We need a small radio-controlled quadcopter that looks like a twin-engined fighter jet and does flips at a key press. It's for a big toy chain that reviews its suppliers every year, and returns count heavily with them. So it has to live with beginners, who fly it into walls and drop it from about a metre. Plan on 200,000 a year. Ready to fly, it should stay under 50 g and within 270 x 170 x 45 mm. It must stand on its own feet, hold its height by itself, and carry lights all round for dusk. It's for indoors and calm days outside.

Flight time is five minutes a charge, on a budget of 3.7 V nominal and 15.5 W averaged over that flight. It charges from an ordinary USB-C lead in under two hours, and the battery has to come out by hand without tools so people can carry a spare. The chain's repair desk wants to change a propeller or a motor with small hand tools. A blocked rotor must not cook anything, and the whole thing goes for electric toy testing to EN 62115. The handset is a separate job and talks on 2.4 GHz.

We're an ordinary toy factory: pad printing, vacuum forming, zinc casting, board assembly, injection and blow moulding, stamping, foam moulding, sewing, die cutting and plastic welding. Outside suppliers cover toolmaking, springs, turned parts, motors, cells, connectors and fasteners.

# The design

**What the flight asks for**

Five minutes at 15.5 W is 1.29 Wh, or 350 mAh at 3.7 V. A cell of just that size would have to be run flat; with a fifth of the charge kept back it lasts only 4 minutes. I therefore take a lithium polymer pouch of 450 mAh, 30 x 20 x 9 mm, which weighs about 10.5 g. I aim at 46 g ready to fly, so each rotor carries about 11.5 g in hover. A flip needs well over that, because the aircraft falls while it is on its side.

The other load is the crash. A 1 m drop brings 0.046 x 9.81 x 1 = 0.45 J. That, not thrust, governs the structure.

**Four round holes in a jet**

The rotors stand in a plus: one behind the cockpit, one ahead of the tail and one in each wing. An X is the usual choice. With similar arms its centres would lie near 33 mm fore and aft and 33 mm to each side. Even with the wing grown to the 170 mm limit, the swept edges would pass about 19 and 13.5 mm from those centres. The openings have a radius of 23.75 mm, so they would break out through both edges.

The propellers are 43 mm across in 47.5 mm openings, which leaves 2.2 mm at the tips. A 55 mm propeller would be more efficient. With the same gap and the same room for electronics in the middle, it would leave only about 0.8 mm of foam at the leading edge of a wing at the width limit.

Front and rear rotors are 101 mm apart and the wing rotors 84.6 mm. That leaves a middle long enough for a 46 x 29 mm tray, and a band of foam 18 mm wide, hollowed from below, between neighbouring openings.

**Foam for the looks, plastic for the loads**

A moulded plastic airframe would be tidy. But a single 0.8 mm ABS skin over the roughly 100 cm² of wing and tail left round the openings weighs about 8.5 g, before the nose and engines. The whole body in expanded polypropylene beads of 45 kg/m³ weighs about 3.6 g and gives way in a crash. It is steam-moulded in one piece with nose, fins, nozzles, three feet and a raised rim round each opening. Deep hollows from below lighten it; in the wings they leave about 3 mm of foam on top.

Foam cannot hold motors true, so an injection-moulded ABS cross does. Its arms are inverted channels about 3.7 mm wide and 4 mm high. Each runs on through the tray as two webs that meet those of the opposite arm. At 24 g of thrust the bending at the middle is 0.24 N x 50.5 mm = 12 N mm. Two webs 5.1 mm deep and about 0.95 mm thick take that at some 1.5 MPa.

The foam is clamped, not glued, between this frame and an ABS top cover. Two screws draw them together, and the tray's rim sinks 0.5 mm into the foam. The whole cross can therefore come out again.

**Rotor drive**

Each propeller sits directly on a bought 7 x 16 mm coreless motor with a 1 mm shaft. The motor runs at 55,000 rpm unloaded and has 0.67 ohm. At 3.7 V and 1.7 A it turns the propeller at 38,000 rpm with 1.05 mN m, for an estimated 24 g. Hover needs about 26,500 rpm and 0.5 mN m, against 0.7 mN m rated.

At full throttle the cell, protection and plug lose about 0.66 V at 6 A, and each switch and its leads another 0.15 V. The four rotors then lift about 69 g at 3.7 V, and 83 g on a full cell. The torque is then 1.05 x 83/96 = 0.91 mN m on a full cell, close under the 1.0 mN m short-time limit and still to be measured. In a flip only some rotors pull hard, so the cell sags less: two alone at full throttle see about 3.7 V and 1.05 mN m, 5% over that limit. The firmware must cap their throttle, which isn't set yet. The motor's own bushes carry the rotor.

The motor is pressed up between six crush ribs, and a polypropylene cap snaps on below. Propellers are polypropylene, because they must bend when they strike something. Their bore is 0.05 mm tight on the shaft.

**A battery that leaves downwards**

A built-in cell would be lighter, but it allows no spare. The cell therefore goes in a welded ABS case with its charger and protection board. The module hangs under the tray, close to the rotors' crossing.

Pulling it straight aft would run it into the rear motor pod, 16.5 mm behind it. Instead it slides 4.4 mm, which clears the 4 mm plug pins, and then four lugs follow 60° ramps down and out. Two latch fingers in the polypropylene lower cover hold it with an estimated 10 N. The USB-C socket faces forward into the bay, so it cannot be charged while fitted.

**One board, short leads**

A 43.6 x 26 x 0.8 mm board on the tray carries the controller, radio, motion sensor, barometer and motor switches. Foam over the barometer shields it from the rotor wash. Blue lights fore and aft and red lights at the sides shine into the openings from the arm roots.

Two 0.8 mm leads per motor run up a duct in the cap and along the arm, where ribs pinch them, to a keyed 2 A plug. A blocked motor draws 4.2 to 4.8 A. The controller reads this on a shunt and stops, with a resettable fuse per motor behind it. The battery's own protection opens at about 10 A, slowly enough to pass the motors' run-up, which peaks at an estimated 14 A. That is over the cell's 13.5 A and the plug's 10 A, so the controller must ramp the run-up; how fast has still to be worked out.

**What 200,000 a year asks of the shapes**

That volume pays for moulds throughout, so walls are thin and drafted and the parts need no machining. Polypropylene goes where something flexes: caps, latches and blades. ABS goes where stiffness or a weld counts. The boards are etched and machine-placed; the two small foam pads are die cut.

**Building and mending it**

Canopy and wing-tip missiles are glued to the body. Motors, caps and board go on the frame, which enters from below. The power key and top cover follow from above, with two screws from below. The lower cover takes four more, then the propellers are pressed on and the module clicks in.

To change a motor, take out the battery, pull the propeller, take off the lower cover, unplug the leads and unsnap the cap.

**Check against the brief**

- Size: met as modelled, at about 240 x 157 x 44 mm over missile fins, feet and canopy, against 270 x 170 x 45 mm. The height has only 1 mm to spare, so it is to be measured on moulded bodies.
- Mass: to be weighed. The estimate is 46 g, which leaves under 4 g for the lights' new holders and leads.
- Five minutes at 15.5 W and 3.7 V: to be tested. With a fifth of the charge kept back, the cell gives 0.36 Ah x 3.7 V / 15.5 W, or 5.2 minutes at that power, and some 9 minutes of hover at 2.3 A.
- Flips: to be tested. At 46 g, lift is 1.8 times the weight on a full cell and 1.5 times at 3.7 V, so flips belong to the first half of a charge. At 50 g it is only 1.7 and 1.4 times. The brief wants flips without that restriction, so the rotors need more thrust or the buyer must agree to it; this is open.
- Height hold, flight outdoors on calm days and 2.4 GHz link: to be tested.
- Charging: 450 mAh at 0.35 A takes 1.3 h plus the taper, so two hours should hold. To be tested.
- Feet: met by layout, with three. They reach 8.1 mm below the wing pods, the next lowest parts, and the rotors' crossing, near which the weight must lie, is 92 mm behind the front foot and 29 mm ahead of the rear two.
- Battery by hand: to be tested. It needs no tool, but the latches' pull is only an estimate.
- Lights: missed. They face all four ways, but the foam round the openings largely hides them from level view. They must move below the foam to the outer sides of the motor pods, the front one clear of the foot ahead of it. Their holders and leads have to be worked out, as the two motor leads already fill the width of each arm's channel.
- Repair with small tools: to be tested. A new propeller may need about 40 N to pull off, and an arm yields at some 6 to 8 N upward. The desk therefore needs a forked lever of 0.5 mm spring steel, which slips into the 0.65 mm gap under the hub and bears on the pod. It has to be cranked, because the rim round the opening stands 4 mm higher than that gap, and it isn't drawn yet.
- Crashes and the 1 m drop: to be tested. I expect a pod to yield at about 4 N sideways, so the foam must take the blow. The feet hold the wing pods 8.1 mm above the floor. At 50 g the drop brings 0.49 J, and stopping that in 8.1 mm takes about 60 N; feet 4 mm shorter would have to take about 120 N. Each of the three ends in 12.5 x 7 mm, so together they bear the 60 N at some 0.23 MPa, about where this foam crushes. One foot alone would see 0.69 MPa, so a tilted landing can bring a pod to the floor; wider feet or stronger arms have to be worked out for it.
- Blocked rotor and EN 62115: to be tested. The openings alone are no finger guards: the front blade tips run about 6 mm above the skin beside them, and the rear ones about 3 mm. Each opening therefore has a raised foam rim, about 3 mm wide and 1 mm higher than its blade tips, and the missiles sit just outboard of it. On the inner side of the wing openings the top cover takes the rim's place; its edge runs from about level with the tips to 1.5 mm above them. A finger can still reach in from above and below, so the test house must judge whether soft blades and the stop on a blocked rotor are enough there; if not, the openings need grilles. How hot a blocked motor gets before its fuse trips must be worked out too.
- Volume: the processes suit it, but mould output is still to be planned.

I also accept a 0.4 mm trailing edge on the blades, the thinnest our mould fills. A thinner one would have less drag.

The model that follows still has its lights at the arm roots. Moving them touches the moulds, so it can't be released before that is in.

design.py (build123d, millimetres) builds the pieces and their assembly, and ends with product, the parts list, where each made piece names the folder of its shop programs. Its other words: bodies: what moves as one, the first standing still; joins: how the copies of a body hold; joints: a tree, each at 0 in the pose drawn; holds_by: the pair that keeps a setting, or hand, or load; stops: copies that meet at the end of a range; followers: pushed along until they touch; cables: drawn only; order: each copy with the way it comes from, and how far; show: about six seconds of the product at work; set: formed after fitting; limbs: a latch, tab or flap that bends as part of its piece; yearly: how many are made in a year; spec: the ratings, loads, sizes and flows of such a product; drives: what moves each axis; balances: it walks, flies, swims or balances; tolerances: datums, sizes and fits that matter, by piece. Part 1 of 2:

FILE: design.py
"""Jet-shaped stunt quadcopter: a foam airframe on a moulded cross frame with four direct-drive rotors in a plus.

x runs aft, y to the right wing, z up from the floor; the rotor lines cross over the origin.
"""
import math
from bisect import bisect
from functools import cache
from itertools import accumulate

from build123d import *


DRAFT = 1  # degrees on moulded walls, half of it on ribs
WALL, FRAME_WALL = 0.8, 0.9  # of the lower cover and of the frame
PLAY = 0.2  # between mouldings that slide together
UP = (Align.CENTER, Align.CENTER, Align.MIN)

# ---- Rotor axes. The front and rear rotors stand higher than those in the wings.
ROTOR_X, ROTOR_Y, ROTOR_STEP = 50.5, 42.3, 4.5
RIM_Z = 22.5  # underside of the frame and of the wing rotors' arms
ROTORS = {  # x, y, height of the pod's seam, bearing from the middle, spin seen from above (1 is anticlockwise)
    "front": (-ROTOR_X, 0, RIM_Z + ROTOR_STEP, 180, -1),
    "rear": (ROTOR_X, 0, RIM_Z + ROTOR_STEP, 0, -1),
    "right": (0, ROTOR_Y, RIM_Z, 90, 1),
    "left": (0, -ROTOR_Y, RIM_Z, 270, 1),
}
OPENING_D, OPENING_DRAFT = 47.5, 1.5
GUARD_D, GUARD_TOP = 54, 12  # the raised rim round each opening, and its height over the pod's seam, 1 above the blade tips

# ---- Airframe
CHINE_Z, TAIL_Z = 27.5, 29.8  # the widest line, forward and aft
PLAN = [(-95, 5, 2), (-75.3, 28.8, 5), (-60, 28.5, 3), (-46, 40.3, 60), (-18.8, 66.2, 1.5), (-18.8, 75, 1.5), (17, 75, 1.5), (43, 36, 2), (47.6, 35.8, 2),
        (62, 53.8, 2.5), (85.5, 53.8, 5), (79.5, 12, 20)]  # x, y, corner radius
EDGE_R = 0.8
SKIN_Y = (0, 10, 17, 24, 30, 38, 52, 75.4)
SKIN_Z = 4  # the skin's heights count from here
SKIN = {  # x: heights at SKIN_Y of the top, then of the underside
    -102: ((27.4, 26.4, 25.4, 24.7, 24.6, 24.6, 24.6, 24.6), (21.3, 21.3, 21.3, 21.3, 21.3, 21.3, 21.3, 21.3)),
    -86: ((30.6, 29.2, 27.0, 25.2, 24.6, 24.6, 24.6, 24.6), (21.3, 21.3, 21.3, 21.3, 21.3, 21.3, 21.3, 21.3)),
    -71: ((33.0, 31.4, 29.0, 26.6, 25.0, 24.7, 24.7, 24.7), (21.3, 21.3, 21.3, 21.3, 21.4, 21.4, 21.4, 21.4)),
    -55: ((33.4, 31.9, 29.5, 27.1, 25.5, 25.0, 24.9, 24.9), (21.4, 21.4, 21.4, 21.4, 21.5, 21.6, 21.6, 21.6)),
    -38: ((33.6, 32.3, 30.1, 27.7, 26.3, 25.5, 25.1, 25.3), (21.6, 21.6, 21.6, 21.6, 21.7, 21.8, 21.8, 21.8)),
    -20: ((33.7, 32.6, 30.9, 28.8, 27.4, 26.7, 25.8, 25.7), (22.0, 22.0, 22.0, 22.0, 22.0, 22.1, 22.1, 22.2)),
    0: ((33.7, 32.7, 31.1, 29.6, 28.8, 28.2, 26.9, 25.8), (22.5, 22.5, 22.5, 22.5, 22.6, 22.7, 22.6, 22.2)),
    23: ((33.6, 32.7, 31.1, 30.0, 29.7, 29.3, 28.1, 25.9), (22.6, 22.6, 22.8, 23.1, 23.3, 23.5, 23.3, 22.1)),
    45: ((32.0, 31.5, 30.8, 30.1, 29.8, 29.2, 27.9, 26.0), (22.4, 22.5, 22.9, 23.4, 23.8, 24.2, 24.2, 23.0)),
    66: ((29.8, 29.8, 29.8, 29.7, 29.4, 28.7, 27.6, 26.2), (22.0, 22.2, 22.6, 23.2, 23.7, 24.1, 24.2, 23.2)),
    88: ((28.2, 28.2, 28.2, 28.2, 28.1, 27.9, 27.3, 26.2), (23.6, 23.6, 23.7, 23.9, 24.0, 24.0, 24.0, 23.2)),
}
SPINE = [(6.5, 38.5), (10.4, 37.5), (11.8, 35.6)]  # y, z
SPINE_LONG = 64
NOSE = [(-146.3, 5.0, 24.3, 32.3), (-133, 6.5, 23.8, 34.7), (-124, 7.2, 23.8, 36.8), (-115, 7.9, 23.8, 39.4), (-105, 8.6, 23.8, 42.7),
        (-95, 9.2, 23.7, 43.7), (-84, 9.8, 22.8, 43.2), (-69, 10.5, 21.9, 42.2)]  # x, half width, bottom, top
NOSE_DOME, NOSE_FULL = 8, (2.3, 2.2)  # length of the tip; powers of the upper and lower arch
CANOPY_X, CANOPY_A, CANOPY_B, CANOPY_PROUD = -98.5, 16.4, 7.2, 0.3
CANOPY_WALL, CANOPY_SILL = 1.05, 36.6
COCKPIT, COCKPIT_X, COCKPIT_FLOOR = (20.5, 9), -102.5, 26.9  # the hollow under the canopy
BELLY = [(-83, 6), (-69, 21), (-57, 27), (-36, 31), (28, 31), (39, 21)]
BELLY_Z, BELLY_SLOPE, BELLY_R = 22.7, 25, 3
FOAM_WALL = 3  # the least foam over the hollows that lighten it from below
WEB_POCKETS = [(-28.8, 28.5, 25, 11.4, 112), (26.6, 20.2, 10.6, 10.4, 0), (-75.6, 17.2, 10, 7, 55), (30.4, 41.5, 14, 8, 105), (70.5, 35.5, 28, 16.5, 80)]  # x, y, length, width and turn
NOSE_POCKETS, ENGINE_POCKET = [(-126.8, 19, 6.4, 30.2), (-122, 9, 6.2, 32.8), (-83.2, 12, 11.5, 33.6)], (83, 15, 7, 32.8)  # x, length, width and top of the hollows under them
FOAM_BITE = 0.5  # the tray's rim sinks so far into the foam when the top cover is screwed down
KEEL = [(-114.5, 26, 0), (-105, 0, 3), (-92.5, 0, 3), (-89.3, 26, 0)]  # x, z, corner radius; the feet leave the wing pods 8.1 to sink in a hard landing
FOOT = [(19, 28, 0), (29.5, 0, 3), (42, 0, 3), (43.5, 29, 0)]
FOOT_Y, FOOT_THICK, FOOT_R = 30, (8, 7), 1.3  # thickness at the root and at the floor
FIN = [(46.5, 31.5, 0), (60, 41.1, 1), (71.8, 39.9, 1), (73.8, 31.5, 0)]
FIN_Y, FIN_THICK, FIN_R = 28, (3.9, 3), 0.7
ENGINE_Y, ENGINE_R, ENGINE_X = 11.5, 7.5, (58, 83.5)
NOZZLE_R, NOZZLE_END, NOZZLE_RIB = (6.4, 5.7), 93.5, (3, 0.5)
CANARD_BLEND = {-91.5: ((8.5, 33), (8.8, 32.1), (9.8, 31.8)), -86: ((8.1, 35.6), (8.9, 33.4), (11.4, 32.6)), -79: ((7.3, 37.9), (8.8, 34.8), (12.2, 33.7)),
                -70: ((6.8, 38.9), (8.7, 35.8), (12.2, 34.6))}  # x: y and z on the flank, in the corner and on the wing
ENGINE_BLEND = {58.5: ((15.4, 36), (17.6, 34.3), (23.5, 33.8)), 68: ((15.6, 35.9), (18.1, 33.8), (24, 33.5)), 79: ((16.2, 35.4), (18.4, 32.9), (23.5, 32.8))}
LINE_W, LINE_DEEP = 0.5, 0.35
PANEL_LINES = [
    [(-16.8, 65.8), (-17.3, 61.7), (-34.2, 44.2), (-34.2, 36.5), (-38.6, 29.7), (-33.2, 23.5)],
    [(-22.5, 40.3), (-27, 32.5), (-32, 21)], [(-27, 56.2), (-21, 49.3)], [(-13.2, 66.2), (-10.5, 62.5)],
    [(17.5, 66), (26.5, 47.5)], [(23.3, 60), (29.8, 47.5)],
    [(25.2, 45.2), (33, 46), (39, 31.7), (28, 32.3), (25.4, 43.5)],
    [(2.5, 65.5), (2.7, 67.5)], [(48, 32), (59.5, 45)], [(53, 31.4), (72.5, 31.6), (75, 45), (65, 44.2), (56, 33.8)],
    [(61.5, 49), (79.8, 51.3), (80.8, 49), (77, 25)],
    [(-86, 13.5), (-80.8, 18.3), (-77.5, 18.8), (-75.8, 16.5)], [(-88.8, 11), (-79.2, 10.4), (-78.1, 11.5), (-71.5, 11)],
    [(-70.5, 12.5), (-74.3, 14.1), (-68.5, 19.3), (-65, 18)],
    [(-59.8, 27.2), (-58, 22)],
]
NOSE_LINE = [(-132, 0), (-135, 2), (-132, 4.2), (-132, 5.9)]

# ---- Mock missiles, each pushed over a tongue of the wing tip
MISSILE_Y, MISSILE_Z, MISSILE_X, MISSILE_R, MISSILE_HEAD_R = 73.1, 28, (-23.3, 23), 3.3, 3.55
MISSILE_FIN, MISSILE_FIN_T = [(7.5, 3), (12, 5.5), (21.5, 5.5), (22.7, 3)], 1.1  # x, radius
SLOT_X, SLOT_T, SLOT_END = (-19, 21.3), 3.2, 2  # the slot ends that far outboard of the missile's axis

# ---- Top cover and power key
HATCH = [(-20.5, 10.5), (-19, 12), (-19, 14), (-12.4, 23.6), (-6, 31), (19.3, 31), (22, 27), (14, 16), (13.5, 11)]
HATCH_T, HATCH_GAP = 0.95, 0.3
HATCH_PANEL = [(-10.5, 16), (8, 16), (6, 13), (-7.5, 13)]
HATCH_PANEL_END = (-10, 15.5)
HATCH_UNDER_Z, HATCH_BOSS_TOP = SPINE[0][1] - HATCH_T, 37.6
KEY_X, KEY_D, KEY_PROUD, KEY_FLANGE, KEY_GUIDE_X = -5.5, 6.8, 0.1, (11.4, 8.6, 1), 5.2
KEY_PLAY = 0.3  # over the flange, so that the cover never holds the switch down
KEY_Z = HATCH_UNDER_Z - KEY_PLAY
FOAM_R = 1  # corners of the die-cut pads
BARO_X, PAD_W, PAD_T, PAD_SQUEEZE, PAD_RING_BORE = 5.5, 6, 4, 0.3, 3.9  # a ring presses the foam down round the barometer

# ---- Frame
TRAY_L, TRAY_W, TRAY_R, TRAY_TOP = 46, 29, 3, 30.5
LIGHT_GAP = 4.8  # the side walls are low over this width, for the red lights
CORNER_X, CORNER_Y, CORNER_LOW = 16.2, 5, (2.2, 4)  # beyond these the tray's front and rear corners, which carry no arm, are so much lower
WEB_T = 1  # each arm runs on through the tray as two webs, which pass beside its socket and meet those of the opposite arm
WEB_DIP = (22.7, 27.5)  # bottom and top of a web where it passes under a socket's ear
LONG_WEB = [(22.4, 1.55, 22.5, 30.5), (21.6, 1.65, 22.5, 30.5), (20.4, 1.85, 22.7, 28.7), (15.4, 2.8, 22.7, 28.7), (13.5, 2.8, *WEB_DIP), (10, 2.8, *WEB_DIP), (6, 2.5, 24.9, 30), (0, 2.5, 24.9, 30)]
CROSS_WEB = [(13.9, 1.55, 22.5, 26.5), (7.8, 2.8, *WEB_DIP), (0, 2.8, *WEB_DIP)]  # distance from the middle and from the arm's line, bottom, top
ARM_W, ARM_H, CHANNEL_W = 3.7, 4, 1.7
LEAD_GRIP, LEAD_GRIP_AT = 1.4, 12  # two ribs narrow each channel to this, so far from the pod, and pinch the leads
ARM_ROOT = (26.5, 30)  # the front and rear arms are as deep as the tray to the first, and at their own depth from the second
EAR_X, EAR_Y, BOSS_D, EAR_H = (-18, 13), 15.9, 3.6, 5.8  # beside the roots of the bay's ledges
EARS = [(x, side * EAR_Y) for x in EAR_X for side in (-1, 1)]
BOARD_SCREWS, BOARD_PEGS = [(-14, -8), (8, 8)], [(-14, 10.8), (14, -10.8)]
LUG_T, PEG_D = 1.4, 1.4
SCREW_D, SCREW_HEAD, PILOT_D, CLEAR_D = 1.4, (2.7, 1.15), 1.1, 1.6  # 1.4 mm pan-head tapping screws
COVER_SCREW_L, BOARD_SCREW_L, PILOT_SPARE = 5, 6, 0.6

# ---- Pods; heights from the seam
MOTOR_D, MOTOR_L, SHAFT_D, SHAFT_OUT, MOTOR_NOSE_D = 7, 16, 1, 5, 2.5  # 716 coreless motor
MOTOR_LEAD_D, MOTOR_LEAD_PITCH = 0.8, 2.8  # the leads are ordered 65 long, with their plug crimped on and plus on its pin 1
MOTOR_FACE = 6.4
CUP_D, CUP_H, CUP_MOUTH = 9.1, 7.35, 3.2
CUP_VENT_D, CUP_VENT_Z = 1.2, 4.5
CRUSH_BORE, CRUSH_RIBS, CRUSH_W, CRUSH_L = MOTOR_D - 0.1, 6, 1, 5  # crush ribs in cup and cap grip the can, tightest at its ends
CAP_D, CAP_L, CAP_WALL, CAP_END_R = 8.9, 14.4, 0.75, 2.4
DUCT_OUT = 6  # the rib that takes the leads up beside the can
CATCH_W, CATCH_TOP, CATCH_OUT = 1.6, 2.6, 4.95
LOOP_W, LOOP_IN, LOOP_T, LOOP_H, LOOP_ROOT = 3.6, 4.6, 0.8, 3.7, 1.6
LOOP_FREE = 1.8

# ---- Propellers, 43 mm across
PROP_PITCH, HUB_D, HUB_H, HUB_DOME, HUB_GAP, HUB_WALL = 24, 7, 6.5, 3, 0.65, 0.9
HUB_BOSS_D, HUB_HOLLOW, PROP_BORE, PROP_BORE_DEEP = 2.8, (3.8, 5), SHAFT_D - 0.05, 3.5  # a press on the shaft
PROP_BORE_BAND = 0.03  # the bore is gauged to this each way, so that the widest still grips
BLADE = [(2.0, 1.1, 1.6, 1), (4, 1.3, 2.4, 1), (6.4, 1.7, 3.8, 0.95), (9.4, 2.1, 4.8, 0.9), (11.8, 2.2, 5.1, 0.9), (15, 2.15, 4.2, 0.85), (18, 1.9, 2.9, 0.8),
         (20.6, 1.55, 1.6, 0.75), (21.5, 1.0, 0.9, 0.65)]  # radius, width to the leading edge, width to the trailing edge, thickness
BLADE_Z, BLADE_CAMBER, BLADE_STEEPEST = 2.5, 0.05, 30
BLADE_EDGE = 0.4  # the thinnest trailing edge that the mould fills

# ---- Flight board and what stands on it
BOARD_L, BOARD_W, BOARD_T, BOARD_R = 43.6, 26, 0.8, 2
BOARD_TOP = TRAY_TOP + BOARD_T
PAD_TOP = BOARD_TOP + (1 - PAD_SQUEEZE) * PAD_T
CEILING_Z, WINDOW_X = 32.6, (-18.5, 11.5)
LED_D, LED_FLANGE, LED_L, LED_LEGS, LED_HIGH, LED_PITCH, LEAD_HOLE_D = 3, (3.8, 1), 5.2, 2.7, 2, 2.54, 0.9
LED_X, LED_Y = 19.5, 11.5  # where the legs pass through the board
SOCKET_X, SOCKET_Y, SOCKET, PLUG = 12.25, 5.15, (4.25, 3.7, 4.7), (3.2, 2.4, 3.6)  # 1.25 mm two-pole motor connector, Molex PicoBlade 53398
SOCKET_EAR = (1.7, 2.8, 2.8)  # one at each side of the socket, with its solder nail
PLUG_HEAD, PLUG_TIGHT = 0.6, 0.04
SWITCH_W, SWITCH_BODY_H, SWITCH_H, SWITCH_BUTTON_D, SWITCH_TRAVEL = 6, 3.5, 4.3, 3.5, 0.25
AERIAL_AT, SUPPLY_HOLE_D = (10, -11.3), 1
MOTOR_OHMS, HOVER_DUTY = 2.15, 0.65

# ---- Battery bay
BAY_FRONT, BAY_BOTTOM, BAY_NOSE, BAY_WALL = -19, 14.5, -26.5, 1.1
ROOF_Z, ROOF_W = RIM_Z - WALL, TRAY_W + 0.4
ROOF_RIB_X, ROOF_RIB_T, ROOF_RIB_H, ROOF_RIB_END = -5, 1.2, 2.2, 1.3  # the rib keeps the latches' roots from spreading; its low ends enter notches in the tray
ROOF_VENT_X, ROOF_VENT_Y, ROOF_VENT_W = [(-13, -8), (-1.5, 6.3), (8.1, 20.9)], 4.8, 7.6
SLIDE, RAMP = 4.4, 60  # the module's lugs go up ramps into the bay, then this far forward onto the plug
LATCH_X, LATCH_H, LATCH_T, LATCH_SET_BACK = (-3, 6.6), 5.5, 1.2, 0.75
BARB_X, BARB_LAND, BARB_OVERLAP, BARB_HOLD, BARB_ENTRY = 4.6, 0.3, 0.6, 60, 35  # where the case's rib ends; the flanks that hold, and those that lead in
BARB_OUT = LATCH_SET_BACK  # the rib stands so far out from the case, and clears the finger by the bay's play
POWER_Y, POWER_PITCH, POWER_PIN, POWER_PIN_L, POWER_HOLE_D = 6, 2.54, 1, 4, 1.2  # 2.54 mm two-pole battery connector
POWER_BAR, POWER_FLANGE = (2.5, 5.1, 2.5), (1.5, 6.6)  # the plug's two insulators; the lower one has shoulders
SUPPLY_X = BAY_FRONT - 0.05 - POWER_BAR[0] / 2
POCKET_PLAY, POCKET_LEAD_IN = 0.15, 0.7

# ---- Battery module; its origin is the middle of the seam
CASE_L, CASE_W, CASE_R, CASE_DEEP, LID_H = 47, 23.4, 3, 8.3, 4.2
CASE_WALL, CASE_FLOOR, LID_ROOF = 1.1, 1.2, 0.95
SEAM_STEP, SEAM_GAP = 0.5, 0.1  # a step locates the halves for welding
RIDGE_H, RIDGE_W = 0.3, 0.35  # the energy director that the case's rebate is moulded with; in the weld it melts and fills the gap beside the tongue
CASE_X, CASE_Z = BAY_FRONT + CASE_L / 2, ROOF_Z - PLAY - LID_H
CASE_LUGS, CASE_LUG, CASE_RIB_H = (-19, 11.5), (3, 1.1, 1.2), 3
CASE_NICK_X, CASE_NICK = (-16.8, 17.8), (0.8, 0.2)
VENT_PITCH, VENT_W, VENT_L, VENT_X, GROOVE_W, GROOVE_DEEP, GROOVE_X = 2.4, 1, 3.3, (-8.8, -3.6, 1.6), 1.5, 0.3, (-12.6, 3.8)
GRIP_X, GRIP_PITCH, GRIP_W = 6.8, 2.4, (8, 2.5)  # first groove, and how much wider each next one is
GRIP_VENTS = [(-2.1, 2.1), (-2.7, 2.7), (-4.3, 0, 4.3), (-4.8, 0, 4.8), (-6.4, -2.2, 2.2, 6.4)]
GRIP_VENT_L = 2.6
LID_VENT_W = 1.25
CHARGER_L, CHARGER_W, CHARGER_R, CHARGER_Z, CHARGER_PLAY = 11.6, 20.8, 2, -2.4, 0.1
CHARGER_X = CASE_WALL + PLAY + (CHARGER_L - CASE_L) / 2
BULKHEAD_T, BULKHEAD_TOP = 1, -0.7  # it parts the board from the cell's room, which is nearly 2 longer than the cell
BULKHEAD_X = CHARGER_X + CHARGER_L / 2 + CHARGER_PLAY + BULKHEAD_T / 2
CELL, CELL_X, TAPE = (30, 20, 9), 6.2, (24, 10, 1.5)  # the cell has 0.5 of room at its sides, and swells into its foam tape
CELL_Z = CASE_FLOOR - CASE_DEEP

# ---- What stands on the charge board, from its middle
CHARGER_RIBS, RIB = (-2.3, 2.2), 1.25
USB_Y, USB_SHELL, USB_MOUTH = -4.2, (6.8, 8.94, 3.2), (8.34, 2.56)  # USB Type-C receptacle
USB_FRONT, USB_LEGS, USB_SLOT = -6.8, [(x, y) for x in (2.6, 6.4) for y in (-4.32, 4.32)], (1.2, 0.6)  # the shell's legs, from its mouth
POWER_SOCKET, POWER_LEGS_X = (6.5, 5.1, 2.6), 0.5
CELL_LEADS = [(4, 7.3), (4, -7.3)]
THERMISTOR_AT, THERMISTOR_PITCH, THERMISTOR_HOLE_D = (3.85, 4.8), 1.7, 0.6  # holes for the two leads of the cell's thermistor
POWER_Z = CHARGER_Z + BOARD_T + POWER_SOCKET[2] / 2


# ---------------------------------------------------------------- Outlines and lofts
def both_sides(half):
    """A closed outline from its right half."""
    return [*((x, -y, *more) for x, y, *more in half if y), *reversed(half)]


def pair(x, y, along, pitch):
    """Two places, a pitch apart along "x" or "y"."""
    return [(x + way * pitch / 2 * (along == "x"), y + way * pitch / 2 * (along == "y")) for way in (-1, 1)]


def rounded_outline(corners):
    """A face through (u, v, corner radius)."""
    with BuildSketch() as outline:
        Polygon(*(c[:2] for c in corners), align=None)
        for u, v, radius in corners:
            if radius:
                fillet(outline.vertices().sort_by_distance((u, v, 0))[0], radius)
    return outline.sketch


def stroke(path, width=LINE_W):
    """The outline of a panel line along path."""
    points = [Vector(*p) for p in path]
    normals = [(b - a).normalized().cross(Vector(0, 0, 1)) for a, b in zip(points, points[1:])]
    mitres = [(m + n) * (width / 2 / (1 + m.dot(n))) for m, n in zip([normals[0], *normals], [*normals, normals[-1]])]
    return [(q.X, q.Y) for q in [p + m for p, m in zip(points, mitres)] + [p - m for p, m in zip(points, mitres)][::-1]]


def drafted(x, y, z, length, width, height, radius=0.0, draft=DRAFT):
    """A block centred on x, y that rises from z (or hangs, if height is negative) and narrows by its draft."""
    with BuildPart() as block:
        with BuildSketch(Plane.XY.offset(z)), Locations((x, y)):
            RectangleRounded(length, width, radius) if radius else Rectangle(length, width)
        extrude(amount=height, taper=draft)
    return block.part


def drafted_round(x, y, z, diameter, height, draft=DRAFT):
    """The same for a boss, peg or cored hole."""
    way = Plane((x, y, z), z_dir=(0, 0, math.copysign(1, height)))
    if not draft:
        return Solid.make_cylinder(diameter / 2, abs(height), way)
    return Solid.make_cone(diameter / 2, diameter / 2 - abs(height) * math.tan(math.radians(draft)), abs(height), way)


def lead_in(x, y, z, diameter, way):
    """The chamfered mouth of a hole that runs up (way 1) or down from z."""
    return Solid.make_cone(diameter / 2 + 0.2, diameter / 2 - 0.05, 0.25, Plane((x, y, z), z_dir=(0, 0, way)))


def nose_section(x, half, z0, z1):
    """Two superelliptic arches that meet on the chine and lean in from it."""
    edges = []
    for high, power in zip((z1 - CHINE_Z, z0 - CHINE_Z), NOSE_FULL):
        lean = min(0.05 * abs(high), 0.6 * half)
        turns = [k * math.pi / 400 for k in range(401)]
        rise = [abs(math.sin(t)) ** (2 / power) if 0 < k < 400 else 0 for k, t in enumerate(turns)]
        fine = [Vector(x, (half - lean * r) * math.copysign(abs(math.cos(t)) ** (2 / power), math.cos(t)), CHINE_Z + high * r) for t, r in zip(turns, rise)]
        run = [0, *accumulate((b - a).length for a, b in zip(fine, fine[1:]))]
        spots = [(bisect(run, s := run[-1] * k / 12) - 1, s) for k in range(1, 12)]
        points = [fine[0], *(fine[i] + (fine[i + 1] - fine[i]) * ((s - run[i]) / (run[i + 1] - run[i])) for i, s in spots), fine[-1]]
        ways = [Vector(0, -lean, way * high).normalized() * (run[-1] / 12) for way in (1, -1)]
        edges.append(Edge.make_spline(points, ways, parameters=list(range(13)), scale=False))
    return Wire(edges)


def even(rows, count=26):
    """Rows at even steps, on curves that pass through the given ones and never overshoot them."""
    steps = [math.hypot(b[0] - a[0], max(abs(v - u) for u, v in zip(a[1:], b[1:]))) for a, b in zip(rows, rows[1:])]
    rates = [[(v - u) / h for u, v in zip(a, b)] for a, b, h in zip(rows, rows[1:], steps)]
    slopes = [rates[0], *([2 * p * q / (p + q) if p * q > 0 else 0 for p, q in zip(a, b)] for a, b in zip(rates, rates[1:])), rates[-1]]
    out = []
    for i in range(count):
        s, k = i * sum(steps) / (count - 1), 0
        while k < len(steps) - 1 and s > steps[k]:
            s, k = s - steps[k], k + 1
        t, h = s / steps[k], steps[k]
        out.append([(1 + 2 * t) * (1 - t) ** 2 * a + t * (1 - t) ** 2 * h * p + t * t * (3 - 2 * t) * b + t * t * (t - 1) * h * q
                    for a, b, p, q in zip(rows[k], rows[k + 1], slopes[k], slopes[k + 1])])
    return out


@cache
def nose(sunk=0.0):
    """The forward fuselage, or a surface that lies so far under its skin."""
    rows = [(x, half - sunk, z0 + sunk, z1 - sunk) for x, half, z0, z1 in NOSE]
    tip, half, z0, z1 = rows[0]
    dome = [(tip + sunk + (NOSE_DOME - sunk) * f ** 2.4, half * f, CHINE_Z + (z0 - CHINE_Z) * f, CHINE_Z + (z1 - CHINE_Z) * f) for f in (0.12, 0.3, 0.5, 0.7, 0.85, 1)]
    return Solid.make_loft([nose_section(*row) for row in even(dome + rows[1:], 34)])


@cache
def wing_skin(sunk=0.0):
    """The blended wing before its plan is cut. Sunk, it is all that lies so far under the top."""
    across = [-y for y in SKIN_Y[:0:-1]] + list(SKIN_Y)
    sections = []
    for x, (top, under) in SKIN.items():
        lines = [[Vector(x, y, z) for y, z in zip(across, (*heights[:0:-1], *heights))] for heights in ([SKIN_Z + z - sunk for z in top], [SKIN_Z + z - 10 * bool(sunk) for z in under])]
        arches = [Edge.make_spline(line, parameters=across) for line in lines]
        sections.append(Wire([arches[0], Edge.make_line(lines[0][-1], lines[1][-1]), arches[1], Edge.make_line(lines[1][0], lines[0][0])]))
    return Solid.make_loft(sections)


@cache
def spine(sunk=0.0):
    """The flat-topped ridge between the front and rear openings."""
    half = [(y - 0.55 * sunk, z - sunk) for y, z in SPINE] + [(SPINE[-1][0] - 0.55 * sunk, TRAY_TOP)]
    with BuildPart() as ridge:
        with BuildSketch(Plane.YZ):
            Polygon(*half, *((-y, z) for y, z in reversed(half)), align=None)
        extrude(amount=SPINE_LONG / 2, both=True)
    return ridge.part


def blade_plate(corners, y, thick, edge_r):
    """A fin or foot: its side view, tapering in thickness from root to tip."""
    root, tip = corners[0][1], corners[1][1]
    reach = 1.2 * (tip - root)
    ends = thick[0] + 0.2 * (thick[0] - thick[1]), thick[1] - 0.2 * (thick[0] - thick[1])
    with BuildPart() as plate:
        with BuildSketch(Plane.XZ.offset(-y)):
            add(rounded_outline(corners))
        extrude(amount=thick[0], both=True)
        with BuildSketch(Plane.YZ):
            Polygon((y - ends[0] / 2, tip - reach), (y + ends[0] / 2, tip - reach), (y + ends[1] / 2, root + reach), (y - ends[1] / 2, root + reach), align=None)
        extrude(amount=-NOSE[0][0], both=True, mode=Mode.INTERSECT)
        fillet([e for e in plate.faces().sort_by(SortBy.AREA)[-2:].edges() if abs(e.center().Z - root) > 2], edge_r)
    return plate.part


def blend(rows):
    """The hollow curves that lead from two flanks down into the wing, right and left."""
    sections = []
    for x, corners in rows.items():
        flank, corner, wing = (Vector(x, y, z) for y, z in corners)
        foot = Vector(x, flank.Y - 1, wing.Z - 1)
        sections.append(Wire([Edge.make_bezier(flank, corner, wing), Edge.make_line(wing, foot), Edge.make_line(foot, flank)]))
    right = Solid.make_loft(sections)
    return [right, right.mirror(Plane.XZ)]


def waist(x):
    """Height at which a rotor opening is narrowest."""
    return TAIL_Z if x > 0 else CHINE_Z


@cache
def openings():
    """The four rotor openings, each widening both ways from its waist."""
    flare = 24 * math.tan(math.radians(OPENING_DRAFT))
    with BuildPart() as bore:
        with BuildSketch(Plane.XZ):
            Polygon((0, -24), (OPENING_D / 2 + flare, -24), (OPENING_D / 2, 0), (OPENING_D / 2 + flare, 24), (0, 24), align=None)
        revolve(axis=Axis.Z)
    return [Location((x, y, waist(x)), (0, 0, bearing + 180)) * bore.part for x, y, _, bearing, _ in ROTORS.values()]


def hatch_outline(gap=0.0):
    with BuildSketch() as outline:
        Polygon(*both_sides([(x + math.copysign(gap, x), y) for x, y in HATCH]), align=None)
    return outline.sketch


def canopy_outline(gap=0.0, draft=DRAFT):
    """The oval that bounds the canopy, rising from its sill."""
    with BuildPart() as oval:
        for rise in (0, 10):
            grown = gap - rise * math.tan(math.radians(draft))
            with BuildSketch(Plane.XY.offset(CANOPY_SILL + rise)), Locations((CANOPY_X, 0)):
                Ellipse(CANOPY_A + grown, CANOPY_B + grown)
        loft()
    return oval.part


def canopy_room():
    return canopy_outline(-CANOPY_WALL) & nose(CANOPY_WALL - CANOPY_PROUD)


def panel_grooves(outlines, under, depth=LINE_DEEP):
    """Grooves of even depth in a curved skin; under(depth) is what lies below their floor."""
    with BuildPart() as grooves:
        with BuildSketch(Plane.XY.offset(CHINE_Z)):
            for outline in outlines:
                Polygon(*outline, align=None)
                Polygon(*((x, -y) for x, y in reversed(outline)), align=None)
        extrude(amount=14, dir=(0, 0, 1))
        add(under(depth), mode=Mode.SUBTRACT)
    return grooves.part


def pocket(x, y, length, width, bottom, top, turn=0):
    """A round-ended hollow that narrows upward."""
    with BuildPart() as hollow:
        for z in (bottom, top):
            less = 2 * (z - bottom) * math.tan(math.radians(OPENING_DRAFT))
            with BuildSketch(Plane.XY.offset(z)), Locations((x, y)):
                SlotOverall(length - less, width - less, rotation=turn)
        loft()
    return hollow.part


@cache
def body_well():
    """The room in the belly for the frame, the board, the arms and the lights, and the pockets that lighten it."""
    start, seat = RIM_Z - 1.2, TRAY_TOP - FOAM_BITE
    ease = 2 * PLAY + 0.1
    notch_w = LED_FLANGE[0] + 0.8
    with BuildPart() as well:
        add(drafted(0, 0, start, TRAY_L + ease, TRAY_W + ease, seat - start, TRAY_R))
        add(drafted(0, 0, seat, BOARD_L + 0.8, BOARD_W + 0.8, CEILING_Z - seat, BOARD_R))
        add(drafted(sum(WINDOW_X) / 2, 0, CEILING_Z, WINDOW_X[1] - WINDOW_X[0], BOARD_W + 0.6, SPINE[0][1] + 1 - CEILING_Z, BOARD_R))
        add(drafted(0, 0, CEILING_Z, BOARD_L - 0.6, 2 * SPINE[1][0] - FOAM_WALL, SPINE[1][1] - FOAM_WALL + 0.5 - CEILING_Z, BOARD_R))
        add(drafted(0, 0, start, 2 * ROTOR_X - OPENING_D + 3, notch_w, BOARD_TOP + LED_HIGH + LED_FLANGE[0] / 2 + PLAY - start))
        add(drafted(0, 0, start, notch_w, 2 * ROTOR_Y - OPENING_D + 3, TRAY_TOP + 0.1 - start))
        for x in EAR_X:
            add(drafted(x, 0, start, BOSS_D + ease, 2 * EAR_Y + BOSS_D + ease, RIM_Z + EAR_H + PLAY - start, BOSS_D / 2))
        for side in (-1, 1):
            for x, y, length, width, turn in WEB_POCKETS:
                add(pocket(x, side * y, length, width, start, SPINE[0][1], side * turn) & wing_skin(FOAM_WALL))
        for (x, length, width, top), y in (*((step, 0) for step in NOSE_POCKETS), (ENGINE_POCKET, -ENGINE_Y), (ENGINE_POCKET, ENGINE_Y)):
            add(pocket(x, y, length, width, start, top))
    return well.part


def missile_slot():
    """The slot for the wing tip, about the missile's axis and open towards -y."""
    mouth = MISSILE_HEAD_R + 1
    lean = (mouth + SLOT_END) * math.tan(math.radians(DRAFT / 2))
    with BuildPart() as slot:
        with BuildSketch(Plane.YZ.offset(SLOT_X[0])):
            Polygon((-mouth, -SLOT_T / 2 - lean), (SLOT_END, -SLOT_T / 2), (SLOT_END, SLOT_T / 2), (-mouth, SLOT_T / 2 + lean), align=None)
        extrude(amount=SLOT_X[1] - SLOT_X[0])
    return slot.part


def missile_place(side):
    return Location((0, side * MISSILE_Y, MISSILE_Z), (90 - 90 * side, 0, 0))


def engine():
    """An engine hump with its stepped, four-ribbed nozzle, about x."""
    with BuildPart() as hump:
        with BuildSketch():
            Polygon((ENGINE_X[0], 0), (NOZZLE_END, 0), (NOZZLE_END - 0.1, NOZZLE_R[1]), (ENGINE_X[1] + 0.1, NOZZLE_R[0]), (ENGINE_X[1], ENGINE_R), (ENGINE_X[0], ENGINE_R), align=None)
            fillet([v for v in vertices() if v.Y in (NOZZLE_R[1], ENGINE_R) and v.X > ENGINE_X[0]], 0.5)
        revolve(axis=Axis.X)
        for turn in (0, 90, 180, 270):
            with BuildSketch(Plane.XZ.rotated((turn, 0, 0))):
                Polygon((ENGINE_X[1] - 1, NOZZLE_R[1] - 1), (NOZZLE_END - 1, NOZZLE_R[1] - 1), (NOZZLE_END - 1, NOZZLE_R[1] + NOZZLE_RIB[1]), (ENGINE_X[1] - 1, NOZZLE_R[0] + NOZZLE_RIB[1]), align=None)
            extrude(amount=NOZZLE_RIB[0] / 2, both=True)
    return hump.part


# ---------------------------------------------------------------- Airframe
def make_body():
    """Bead foam (EPP), moulded in one with its nose, fins, nozzles, feet and the rims round its openings."""
    with BuildPart() as belly:
        with BuildSketch(Plane.XY.offset(CHINE_Z + 0.8)):
            add(rounded_outline([(x, y, 6) for x, y in both_sides(BELLY)]))
        extrude(amount=CHINE_Z + 0.8 - BELLY_Z, dir=(0, 0, -1), taper=BELLY_SLOPE)
        fillet(belly.edges().group_by(Axis.Z)[0], BELLY_R)
    with BuildPart() as tongue_trim:
        Box(-3 * MISSILE_X[0], 2 * MISSILE_HEAD_R, 4 * MISSILE_R)
        add(missile_slot(), mode=Mode.SUBTRACT)
    with BuildPart() as hatch_recess:
        with BuildSketch(Plane.XY.offset(CHINE_Z + 1)):
            add(hatch_outline(HATCH_GAP))
        extrude(amount=14, dir=(0, 0, 1))
        add([wing_skin(HATCH_T), spine(HATCH_T)], mode=Mode.SUBTRACT)
    with BuildPart() as body:
        with BuildSketch(Plane.XY.offset(BELLY_Z)):
            add(rounded_outline(both_sides(PLAN)))
        extrude(amount=20, dir=(0, 0, 1))
        add(wing_skin(), mode=Mode.INTERSECT)
        fillet(body.faces().sort_by(SortBy.AREA)[-2:].edges(), EDGE_R)
        add([missile_place(side) * tongue_trim.part for side in (-1, 1)], mode=Mode.SUBTRACT)
        add(blend(CANARD_BLEND))
        add(panel_grooves([stroke(line) for line in PANEL_LINES], wing_skin), mode=Mode.SUBTRACT)
        add([spine(), belly.part, nose()])
        add(panel_grooves([stroke([(x, -y) for x, y in NOSE_LINE[:0:-1]] + NOSE_LINE)], nose), mode=Mode.SUBTRACT)
        add(canopy_outline(0.05, -DRAFT), mode=Mode.SUBTRACT)
        add([blade_plate(KEEL, 0, FOOT_THICK, FOOT_R), *(blade_plate(FOOT, side * FOOT_Y, FOOT_THICK, FOOT_R) for side in (-1, 1))])
        add([blade_plate(FIN, side * FIN_Y, FIN_THICK, FIN_R) for side in (-1, 1)])
        with BuildSketch(Plane.XY.offset(COCKPIT_FLOOR)), Locations((COCKPIT_X, 0)):
            SlotOverall(*COCKPIT)
        extrude(amount=20, taper=-OPENING_DRAFT, mode=Mode.SUBTRACT)
        with Locations((0, -ENGINE_Y, TAIL_Z), (0, ENGINE_Y, TAIL_Z)):
            add(engine())
        add(blend(ENGINE_BLEND))
        add([drafted_round(x, y, CHINE_Z + 1, GUARD_D, seam + GUARD_TOP - CHINE_Z - 1) for x, y, seam, _, _ in ROTORS.values()])  # the openings leave only their rims
        add(hatch_recess.part, mode=Mode.SUBTRACT)
        add(openings(), mode=Mode.SUBTRACT)
        add(body_well(), mode=Mode.SUBTRACT)
    return body.part


def make_canopy():
    with BuildPart() as canopy:
        add(canopy_outline())
        add(nose(-CANOPY_PROUD), mode=Mode.INTERSECT)
        add(canopy_room(), mode=Mode.SUBTRACT)
    return canopy.part


def make_missile():
    """Along x, with its slot towards -y. Its three fins let one moulding serve both wings."""
    front, rear = MISSILE_X
    with BuildPart() as missile:
        with BuildSketch():
            with BuildLine():
                shoulder = (front + MISSILE_HEAD_R, MISSILE_HEAD_R)
                RadiusArc((front, 0), shoulder, MISSILE_HEAD_R)
                Polyline(shoulder, (front + 2 * MISSILE_HEAD_R, MISSILE_R), (rear - 0.6, MISSILE_R), (rear - 0.1, MISSILE_R - 0.5), (rear, 0), (front, 0))
            make_face()
        revolve(axis=Axis.X)
        for turn in (-90, 0, 90):
            with BuildSketch(Plane.XY.rotated((turn, 0, 0))):
                Polygon(*MISSILE_FIN, align=None)
            extrude(amount=MISSILE_FIN_T / 2, both=True)
        add(missile_slot(), mode=Mode.SUBTRACT)
    return missile.part


def make_top_cover():
    """The middle of the spine. Two screws draw it and the frame together on the foam, and hold the board between them."""
    with BuildPart() as cover:
        add([wing_skin(), spine()])
        with BuildSketch(Plane.XY.offset(CHINE_Z + 1)):
            add(hatch_outline())
        extrude(amount=14, dir=(0, 0, 1), mode=Mode.INTERSECT)
        add([wing_skin(HATCH_T), spine(HATCH_T)], mode=Mode.SUBTRACT)
        add(openings(), mode=Mode.SUBTRACT)
        add(panel_grooves([stroke([*HATCH_PANEL, HATCH_PANEL_END], 0.4)], wing_skin, 0.2), mode=Mode.SUBTRACT)
        for x, y in BOARD_SCREWS:
            add(drafted_round(x, y, HATCH_BOSS_TOP, BOSS_D - 0.2, BOARD_TOP - HATCH_BOSS_TOP))
            add(drafted_round(x, y, BOARD_TOP, PILOT_D, HATCH_BOSS_TOP - BOARD_TOP, 0), mode=Mode.SUBTRACT)
            add(lead_in(x, y, BOARD_TOP, PILOT_D, 1), mode=Mode.SUBTRACT)
        for side in (-1, 1):  # the key's guides
            add(drafted(KEY_X + side * KEY_GUIDE_X, 0, HATCH_UNDER_Z + 0.1, 1.4, 1, -KEY_PLAY - KEY_FLANGE[2] - 1))
        add(drafted_round(BARO_X, 0, HATCH_UNDER_Z + 0.1, PAD_W, PAD_TOP - HATCH_UNDER_Z - 0.1))
        add(drafted_round(BARO_X, 0, PAD_TOP, PAD_RING_BORE, HATCH_UNDER_Z - PAD_TOP), mode=Mode.SUBTRACT)
        with Locations((KEY_X, 0, SPINE[0][1])):
            Hole(KEY_D / 2 + PLAY, 2 * HATCH_T)
    return cover.part


def make_power_key():
    """Its origin is on top of its flange. It is nearly flush, so the cover takes most of a hard push."""
    length, width, thick = KEY_FLANGE
    high = KEY_PLAY + HATCH_T + KEY_PROUD
    with BuildPart() as key:
        with BuildSketch():
            SlotOverall(length, width)
            with Locations((-length / 2, 0), (length / 2, 0)):
                Rectangle(length - 2 * KEY_GUIDE_X + 1.4 + 2 * PLAY, 1 + 2 * PLAY, mode=Mode.SUBTRACT)
        extrude(amount=-thick)
        add(drafted_round(0, 0, 0, KEY_D, high))
        chamfer(key.edges().group_by(Axis.Z)[-1], 0.3)
        add(drafted_round(0, 0, -thick, SWITCH_BUTTON_D - 0.7, BOARD_TOP + SWITCH_H - KEY_Z + thick))
        with BuildSketch(Plane.XY.offset(high)), Locations((-0.9, 0)):
            SlotOverall(3.6, 0.7)
        extrude(amount=-0.25, mode=Mode.SUBTRACT)
    return key.part


def make_barometer_pad():
    with BuildPart() as pad:
        with BuildSketch():
            RectangleRounded(PAD_W, PAD_W, FOAM_R)
        extrude(amount=PAD_T)
    return pad.part


# ---------------------------------------------------------------- Frame, pods and propellers
def pod_place(name, height=0.0):
    """A pod's axis at its seam; its arm runs towards local -x."""
    x, y, z, bearing, _ = ROTORS[name]
    return Location((x, y, z + height), (0, 0, bearing))


def arm_span(name):
    """From the pod's axis back to the inside of the tray."""
    x, y = ROTORS[name][:2]
    return math.hypot(x, y) - ((TRAY_L if x else TRAY_W) / 2 - FRAME_WALL)


def web_rows(name):
    return LONG_WEB if ROTORS[name][0] else CROSS_WEB


def arm_webs(name):
    """The two webs that carry an arm from the tray's wall to its middle."""
    sections = []
    for r, offset, bottom, top in web_rows(name):
        high, low = (WEB_T / 2 - (TRAY_TOP - z) * math.tan(math.radians(DRAFT / 2)) for z in (top, bottom))
        sections.append(Wire.make_polygon([(r, offset - low, bottom), (r, offset + low, bottom), (r, offset + high, top), (r, offset - high, top)]))
    web = Solid.make_loft(sections, ruled=True)
    return [Rot(0, 0, ROTORS[name][3]) * one for one in (web, web.mirror(Plane.XZ))]


def frame_room():
    """All that the frame hollows out from below: the tray, the lead channels, the motor sockets, the pilot holes and the notches for the lower cover."""
    with BuildPart() as room:
        add(drafted(0, 0, RIM_Z - 1, TRAY_L - 2 * FRAME_WALL, TRAY_W - 2 * FRAME_WALL, TRAY_TOP - RIM_Z + 1, TRAY_R - FRAME_WALL))
        for name, (_, _, seam, _, _) in ROTORS.items():
            span, drop = arm_span(name) + 0.5, seam - RIM_Z + 1
            add(pod_place(name) * drafted(-span / 2, 0, -drop, span, CHANNEL_W + 0.1, drop + ARM_H - FRAME_WALL, draft=DRAFT / 2))
            add(pod_place(name) * motor_socket())
            for side in (-1, 1):
                add(pod_place(name) * drafted(-LEAD_GRIP_AT, side * (LEAD_GRIP + 1) / 2, ARM_H, 1.2, 1, -ARM_H - drop, draft=DRAFT / 2), mode=Mode.SUBTRACT)
        for x, y in EARS:
            add([drafted_round(x, y, RIM_Z, PILOT_D, COVER_SCREW_L - WALL + PILOT_SPARE, 0), lead_in(x, y, RIM_Z, PILOT_D, 1)])
        half, top = ROOF_RIB_T / 2 + 0.1, ROOF_RIB_END + PLAY
        with BuildSketch(Plane.XZ), Locations((ROOF_RIB_X, RIM_Z)):
            Polygon(*((side * x, z) for side in (-1, 1) for x, z in [(half + 0.5, -1), (half + 0.5, 0), (half, 0.6), (half - 0.02, top)][::-side]), align=None)
        extrude(amount=TRAY_W / 2 + 0.5, both=True)
    return room.part


def crush_ribs(end, way):
    """Ribs round the can that are tightest at its end, and run out upward (way 1) or downward."""
    with BuildPart() as ribs:
        for k in range(CRUSH_RIBS):
            with BuildSketch(Plane.XZ.rotated((0, 0, (k + 0.5) * 360 / CRUSH_RIBS - math.degrees(CRUSH_W / CRUSH_BORE)))):
                section = [(CUP_D / 2, CRUSH_L + 0.9), (MOTOR_D / 2 + 0.18, CRUSH_L + 0.9), (MOTOR_D / 2, CRUSH_L), (CRUSH_BORE / 2, 0), (CUP_D / 2, 0)]
                Polygon(*((r, end + way * z) for r, z in section), align=None)
            revolve(axis=Axis.Z, revolution_arc=math.degrees(2 * CRUSH_W / CRUSH_BORE))
    return ribs.part


def motor_socket():
    wide = MOTOR_D / 2 + 0.03
    with BuildPart() as socket:
        with BuildSketch(Plane.XZ):
            Polygon((0, -1), (wide + 0.25, -1), (wide + 0.25, 0), (wide + 0.08, 0.4), (wide, MOTOR_FACE), (CUP_MOUTH / 2 + 0.05, MOTOR_FACE), (CUP_MOUTH / 2, CUP_H), (0, CUP_H), align=None)
        revolve(axis=Axis.Z)
        add(crush_ribs(MOTOR_FACE, -1), mode=Mode.SUBTRACT)
    return socket.part


def cup_vent(length=CUP_D / 2):
    """The hole that lets air past the motor, on the far side from the arm."""
    return Solid.make_cylinder(CUP_VENT_D / 2, length, Plane((MOTOR_D / 2 - 0.5, 0, CUP_VENT_Z), z_dir=(1, 0, 0)))


def motor_cup():
    """The top of a pod, with two catches for the cap."""
    with BuildPart() as cup:
        add(drafted_round(0, 0, 0, CUP_D, CUP_H))
        fillet(cup.edges().group_by(Axis.Z)[-1], 0.9)
        with BuildSketch(Plane.YZ):
            for side in (-1, 1):
                Polygon(*((side * y, z) for y, z in [(4, CATCH_TOP - 1.8), (CUP_D / 2 - 0.15, CATCH_TOP - 1.8), (CATCH_OUT, CATCH_TOP - 0.4), (CATCH_OUT, CATCH_TOP), (4, CATCH_TOP)]), align=None)
        extrude(amount=CATCH_W / 2, both=True)
        add(cup_vent(), mode=Mode.SUBTRACT)
    return cup.part

def make_frame():
    """The cross: a tray for the board, four channel arms that run on through it, and the tops of the pods."""
    with BuildPart() as frame:
        add(drafted(0, 0, RIM_Z, TRAY_L, TRAY_W, TRAY_TOP - RIM_Z, TRAY_R))
        for x in EAR_X:
            add(drafted(x, 0, RIM_Z, BOSS_D, 2 * EAR_Y + BOSS_D, EAR_H, BOSS_D / 2 - 0.2))
        for name, (x, y, seam, _, _) in ROTORS.items():
            span, drop = arm_span(name), seam - RIM_Z
            under = [(-span, -drop), (ARM_ROOT[0] - ROTOR_X, -drop), (ARM_ROOT[1] - ROTOR_X, 0)] if drop else [(-span, 0)]
            with BuildPart(mode=Mode.PRIVATE) as arm:
                with BuildSketch(Plane.XZ):
                    Polygon(*under, (0, 0), (0, ARM_H), (-span, ARM_H), align=None)
                extrude(amount=ARM_W, both=True)
                add(drafted(-span / 2, 0, -drop, span + 2, ARM_W + 0.15, drop + ARM_H), mode=Mode.INTERSECT)
                fillet(arm.edges().group_by(Axis.Z)[-1].filter_by(Axis.X), 0.6)
            add(pod_place(name) * arm.part)
            add(pod_place(name) * motor_cup())
        add(frame_room(), mode=Mode.SUBTRACT)
        add(drafted(0, 0, TRAY_TOP, LIGHT_GAP, TRAY_W + 2, RIM_Z + ARM_H - TRAY_TOP), mode=Mode.SUBTRACT)
        for way, low in zip((-1, 1), CORNER_LOW):
            add([drafted(way * TRAY_L / 2, side * TRAY_W / 2, TRAY_TOP, TRAY_L - 2 * CORNER_X, TRAY_W - 2 * CORNER_Y, -low) for side in (-1, 1)], mode=Mode.SUBTRACT)
        add([web for name in ROTORS for web in arm_webs(name)])
        with BuildSketch(Plane.XY.offset(TRAY_TOP)):  # lugs under the board
            for x, y in BOARD_SCREWS + BOARD_PEGS:
                with Locations((x, y)):
                    Circle(BOSS_D / 2)
                with Locations((x, (y + math.copysign(TRAY_W / 2 - FRAME_WALL / 2, y)) / 2)):
                    Rectangle(BOSS_D, TRAY_W / 2 - FRAME_WALL / 2 - abs(y))
            with Locations(*BOARD_SCREWS):
                Circle(CLEAR_D / 2, mode=Mode.SUBTRACT)
        extrude(amount=-LUG_T)
        for x, y in BOARD_PEGS:
            add(drafted_round(x, y, TRAY_TOP, PEG_D, BOARD_T + 0.5))
            chamfer(frame.edges().filter_by(GeomType.CIRCLE).sort_by_distance((x, y, BOARD_TOP + 0.5))[0], 0.3)
    return frame.part


def cap_room():
    """The seat and the ribs for the can, the room under it and the duct for its leads."""
    seat, floor = MOTOR_FACE - MOTOR_L, CAP_WALL - CAP_L
    with BuildPart() as room:
        with BuildSketch(Plane.XZ):
            Polygon((0, 0), (0, floor), (MOTOR_D / 2 - 0.7, floor), (MOTOR_D / 2 - 0.5, seat), (MOTOR_D / 2 + 0.08, seat), (MOTOR_D / 2 + 0.17, -0.3), (MOTOR_D / 2 + 0.3, 0), align=None)
            fillet(vertices().group_by(Axis.Y)[0].sort_by(Axis.X)[-1], CAP_END_R - CAP_WALL)
        revolve(axis=Axis.Z)
        add(crush_ribs(seat, 1), mode=Mode.SUBTRACT)
        add(duct(CAP_WALL))
    return room.part


def duct(inset=0.0):
    length, width, deep = DUCT_OUT - inset, CHANNEL_W + 2 * (CAP_WALL + 0.1 - inset), CAP_L - inset
    with BuildPart() as rib:
        add(drafted(-length / 2, 0, 0, length, width, -deep + 0.1, draft=DRAFT / 2))
        fillet(rib.edges().group_by(Axis.Z)[0].sort_by(Axis.X)[0], CAP_END_R + 0.8 - inset)
    return rib.part


def loop_window(side):
    """The opening in one of the cap's loops."""
    return drafted(0, side * (LOOP_IN + 0.95), -LOOP_FREE, CATCH_W + 2 * PLAY + 0.04, 2, CATCH_TOP + PLAY + LOOP_FREE, draft=DRAFT / 2)


def loop_relief(side):
    """The notch in the cap's wall that frees a loop's legs."""
    return drafted(0, side * LOOP_IN, 0, LOOP_W + 3 * PLAY, 4, -LOOP_FREE)


def make_pod_cap():
    """The bottom of a pod. It grips the can, carries it by its rim and snaps over the cup's catches."""
    with BuildPart() as cap:
        with BuildSketch(Plane.XZ):
            Polygon((0, 0), (0, -CAP_L), (CAP_D / 2 - 0.75, -CAP_L), (CAP_D / 2 - 0.13, MOTOR_FACE - MOTOR_L - 0.5), (CAP_D / 2, 0), align=None)
            fillet(vertices().group_by(Axis.Y)[0].sort_by(Axis.X)[-1], CAP_END_R)
        revolve(axis=Axis.Z)
        add(duct())
        leg = (LOOP_W - CATCH_W - 2 * PLAY) / 2
        for side in (-1, 1):
            add(loop_relief(side), mode=Mode.SUBTRACT)
            add(drafted(0, side * (LOOP_IN + LOOP_T / 2), -LOOP_FREE, LOOP_W, LOOP_T, LOOP_H + LOOP_FREE, draft=DRAFT / 2))
            add(loop_window(side), mode=Mode.SUBTRACT)
            for x in (-1, 1):
                add(drafted(x * (LOOP_W - leg) / 2, side * (LOOP_IN + LOOP_T - 0.8), -LOOP_FREE, leg, 1.6, -LOOP_ROOT, draft=DRAFT / 2))
        add(cap_room(), mode=Mode.SUBTRACT)
    return cap.part


def blade_point(row, f):
    """On the mean line of an anticlockwise blade along +x; f is 0 at the trailing edge and 1 at the leading edge."""
    radius, lead, trail, _ = row
    slope = min(PROP_PITCH / (2 * math.pi * radius), math.tan(math.radians(BLADE_STEEPEST)))
    chord = lead + trail
    return Vector(radius, -trail + f * chord, BLADE_Z + slope * (f - 0.6) * chord + 4 * BLADE_CAMBER * chord * f * (1 - f) - 0.2)


def blade_section(row):
    """A cambered aerofoil: a round nose, thickest at two fifths of the chord, and tapering to its trailing edge."""
    points = []
    for k in range(-6, 7):
        u = k / 6
        half = (row[3] - BLADE_EDGE / 2) * 1.3 * u * (1 - u * u) + BLADE_EDGE / 2 * u
        middle, ahead = blade_point(row, 1 - u * u), blade_point(row, 1.01 - u * u)
        points.append(middle + (ahead - middle).normalized().rotate(Axis.X, 90) * half)
    return Wire([Edge.make_spline(points, parameters=list(range(13))), Edge.make_line(points[-1], points[0])])


def hub_room():
    with BuildPart() as room:
        with BuildSketch(Plane.XZ):
            Polygon((HUB_BOSS_D / 2, 0), (HUB_D / 2 - HUB_WALL, 0), (HUB_D / 2 - HUB_WALL - 0.1, HUB_HOLLOW[0]), (HUB_BOSS_D / 2 + 0.06, HUB_HOLLOW[1]), align=None)
            Polygon((0, 0), (PROP_BORE / 2 + 0.3, 0), (PROP_BORE / 2, 0.3), (PROP_BORE / 2, PROP_BORE_DEEP), (0, PROP_BORE_DEEP), align=None)
        revolve(axis=Axis.Z)
    return room.part


def propeller(spin):
    blade = Solid.make_loft([blade_section(row) for row in BLADE])
    with BuildPart() as prop:
        with BuildSketch(Plane.XZ):
            with BuildLine():
                shoulder = (HUB_D / 2, HUB_H - HUB_DOME)
                Polyline((0, HUB_H), (0, 0), (HUB_D / 2, 0), shoulder)
                TangentArc((0, HUB_H), shoulder, tangent=(1, 0))
            make_face()
        revolve(axis=Axis.Z)
        with Locations((0, 0, HUB_H)):  # the dimple round the gate
            Torus(0.7, 0.28, mode=Mode.SUBTRACT)
        with PolarLocations(0, 2):
            add(blade if spin > 0 else blade.mirror(Plane.XZ))
        add(hub_room(), mode=Mode.SUBTRACT)
    return prop.part


def make_propeller_a():
    """Clockwise."""
    return propeller(-1)


def make_propeller_b():
    """Anticlockwise."""
    return propeller(1)


# ---------------------------------------------------------------- Battery bay and module
def lug_track(x):
    """Side view of the way that the lug at x takes: along its ledge, then down between two ramps that push the module out."""
    run = 1 / math.tan(math.radians(RAMP))
    front, ledge, top = CASE_X + x - CASE_LUG[0] / 2, CASE_Z - 0.1, CASE_Z + CASE_LUG[2]
    knee, heel, lean = front + SLIDE - 0.1, front + SLIDE + CASE_LUG[0], (RIM_Z - ledge) * math.tan(math.radians(DRAFT))
    return [(front - PLAY - lean, RIM_Z), (front - PLAY, ledge), (knee, ledge), (knee + (ledge - BAY_BOTTOM) * run, BAY_BOTTOM),
            (heel + (top - BAY_BOTTOM) * run, BAY_BOTTOM), (heel - 0.4 * run, top + 0.4), (heel - 0.4 * run - lean, RIM_Z)]


def through_bay_walls(outline):
    """A side view, cut through both walls of the bay and through its roof above them."""
    with BuildPart() as slots:
        for side in (-1, 1):
            with BuildSketch(Plane.XZ.offset(side * (CASE_W / 2 + PLAY + BAY_WALL / 2))):
                Polygon(*outline, align=None)
            extrude(amount=BAY_WALL / 2 + 0.3, both=True)
    return slots.part


def barb(x, root, tip, way):
    """A catch seen from above, from the corner at x between its land and its holding flank; its land and lead-in lie towards way."""
    hold, entry = (abs(tip - root) / math.tan(math.radians(angle)) for angle in (BARB_HOLD, BARB_ENTRY))
    return [(x - way * hold, root), (x, tip), (x + way * BARB_LAND, tip), (x + way * (BARB_LAND + entry), root)]


def bay_openings():
    """The plug's pocket with its funnel, and the windows over the latches."""
    inner = CASE_W / 2 + PLAY
    nose_l, floor = BAY_FRONT - BAY_NOSE - 2 * WALL, BAY_BOTTOM + WALL
    half = POWER_BAR[1] / 2 + POCKET_PLAY
    with BuildPart() as room:
        add(drafted(BAY_NOSE + WALL + nose_l / 2, 0, RIM_Z, nose_l, 2 * (inner + BAY_WALL - WALL), floor - RIM_Z, 0.6))
        with BuildSketch(Plane.YZ.offset(BAY_FRONT - WALL - 0.5)), Locations((POWER_Y, 0)):
            flank = [(half, floor), (half + 0.1, ROOF_Z - 2), (half + POCKET_LEAD_IN, ROOF_Z), (half + POCKET_LEAD_IN + 0.02, RIM_Z)]
            Polygon(*((side * y, z) for side in (-1, 1) for y, z in flank[::side]), align=None)
        extrude(amount=WALL + 0.6)
        for side in (-1, 1):
            add(drafted(sum(LATCH_X) / 2 + 0.1, side * (inner + 0.85), RIM_Z, LATCH_X[1] - LATCH_X[0] + 0.4, 2.3, BAY_BOTTOM + LATCH_H - RIM_Z))
    return room.part
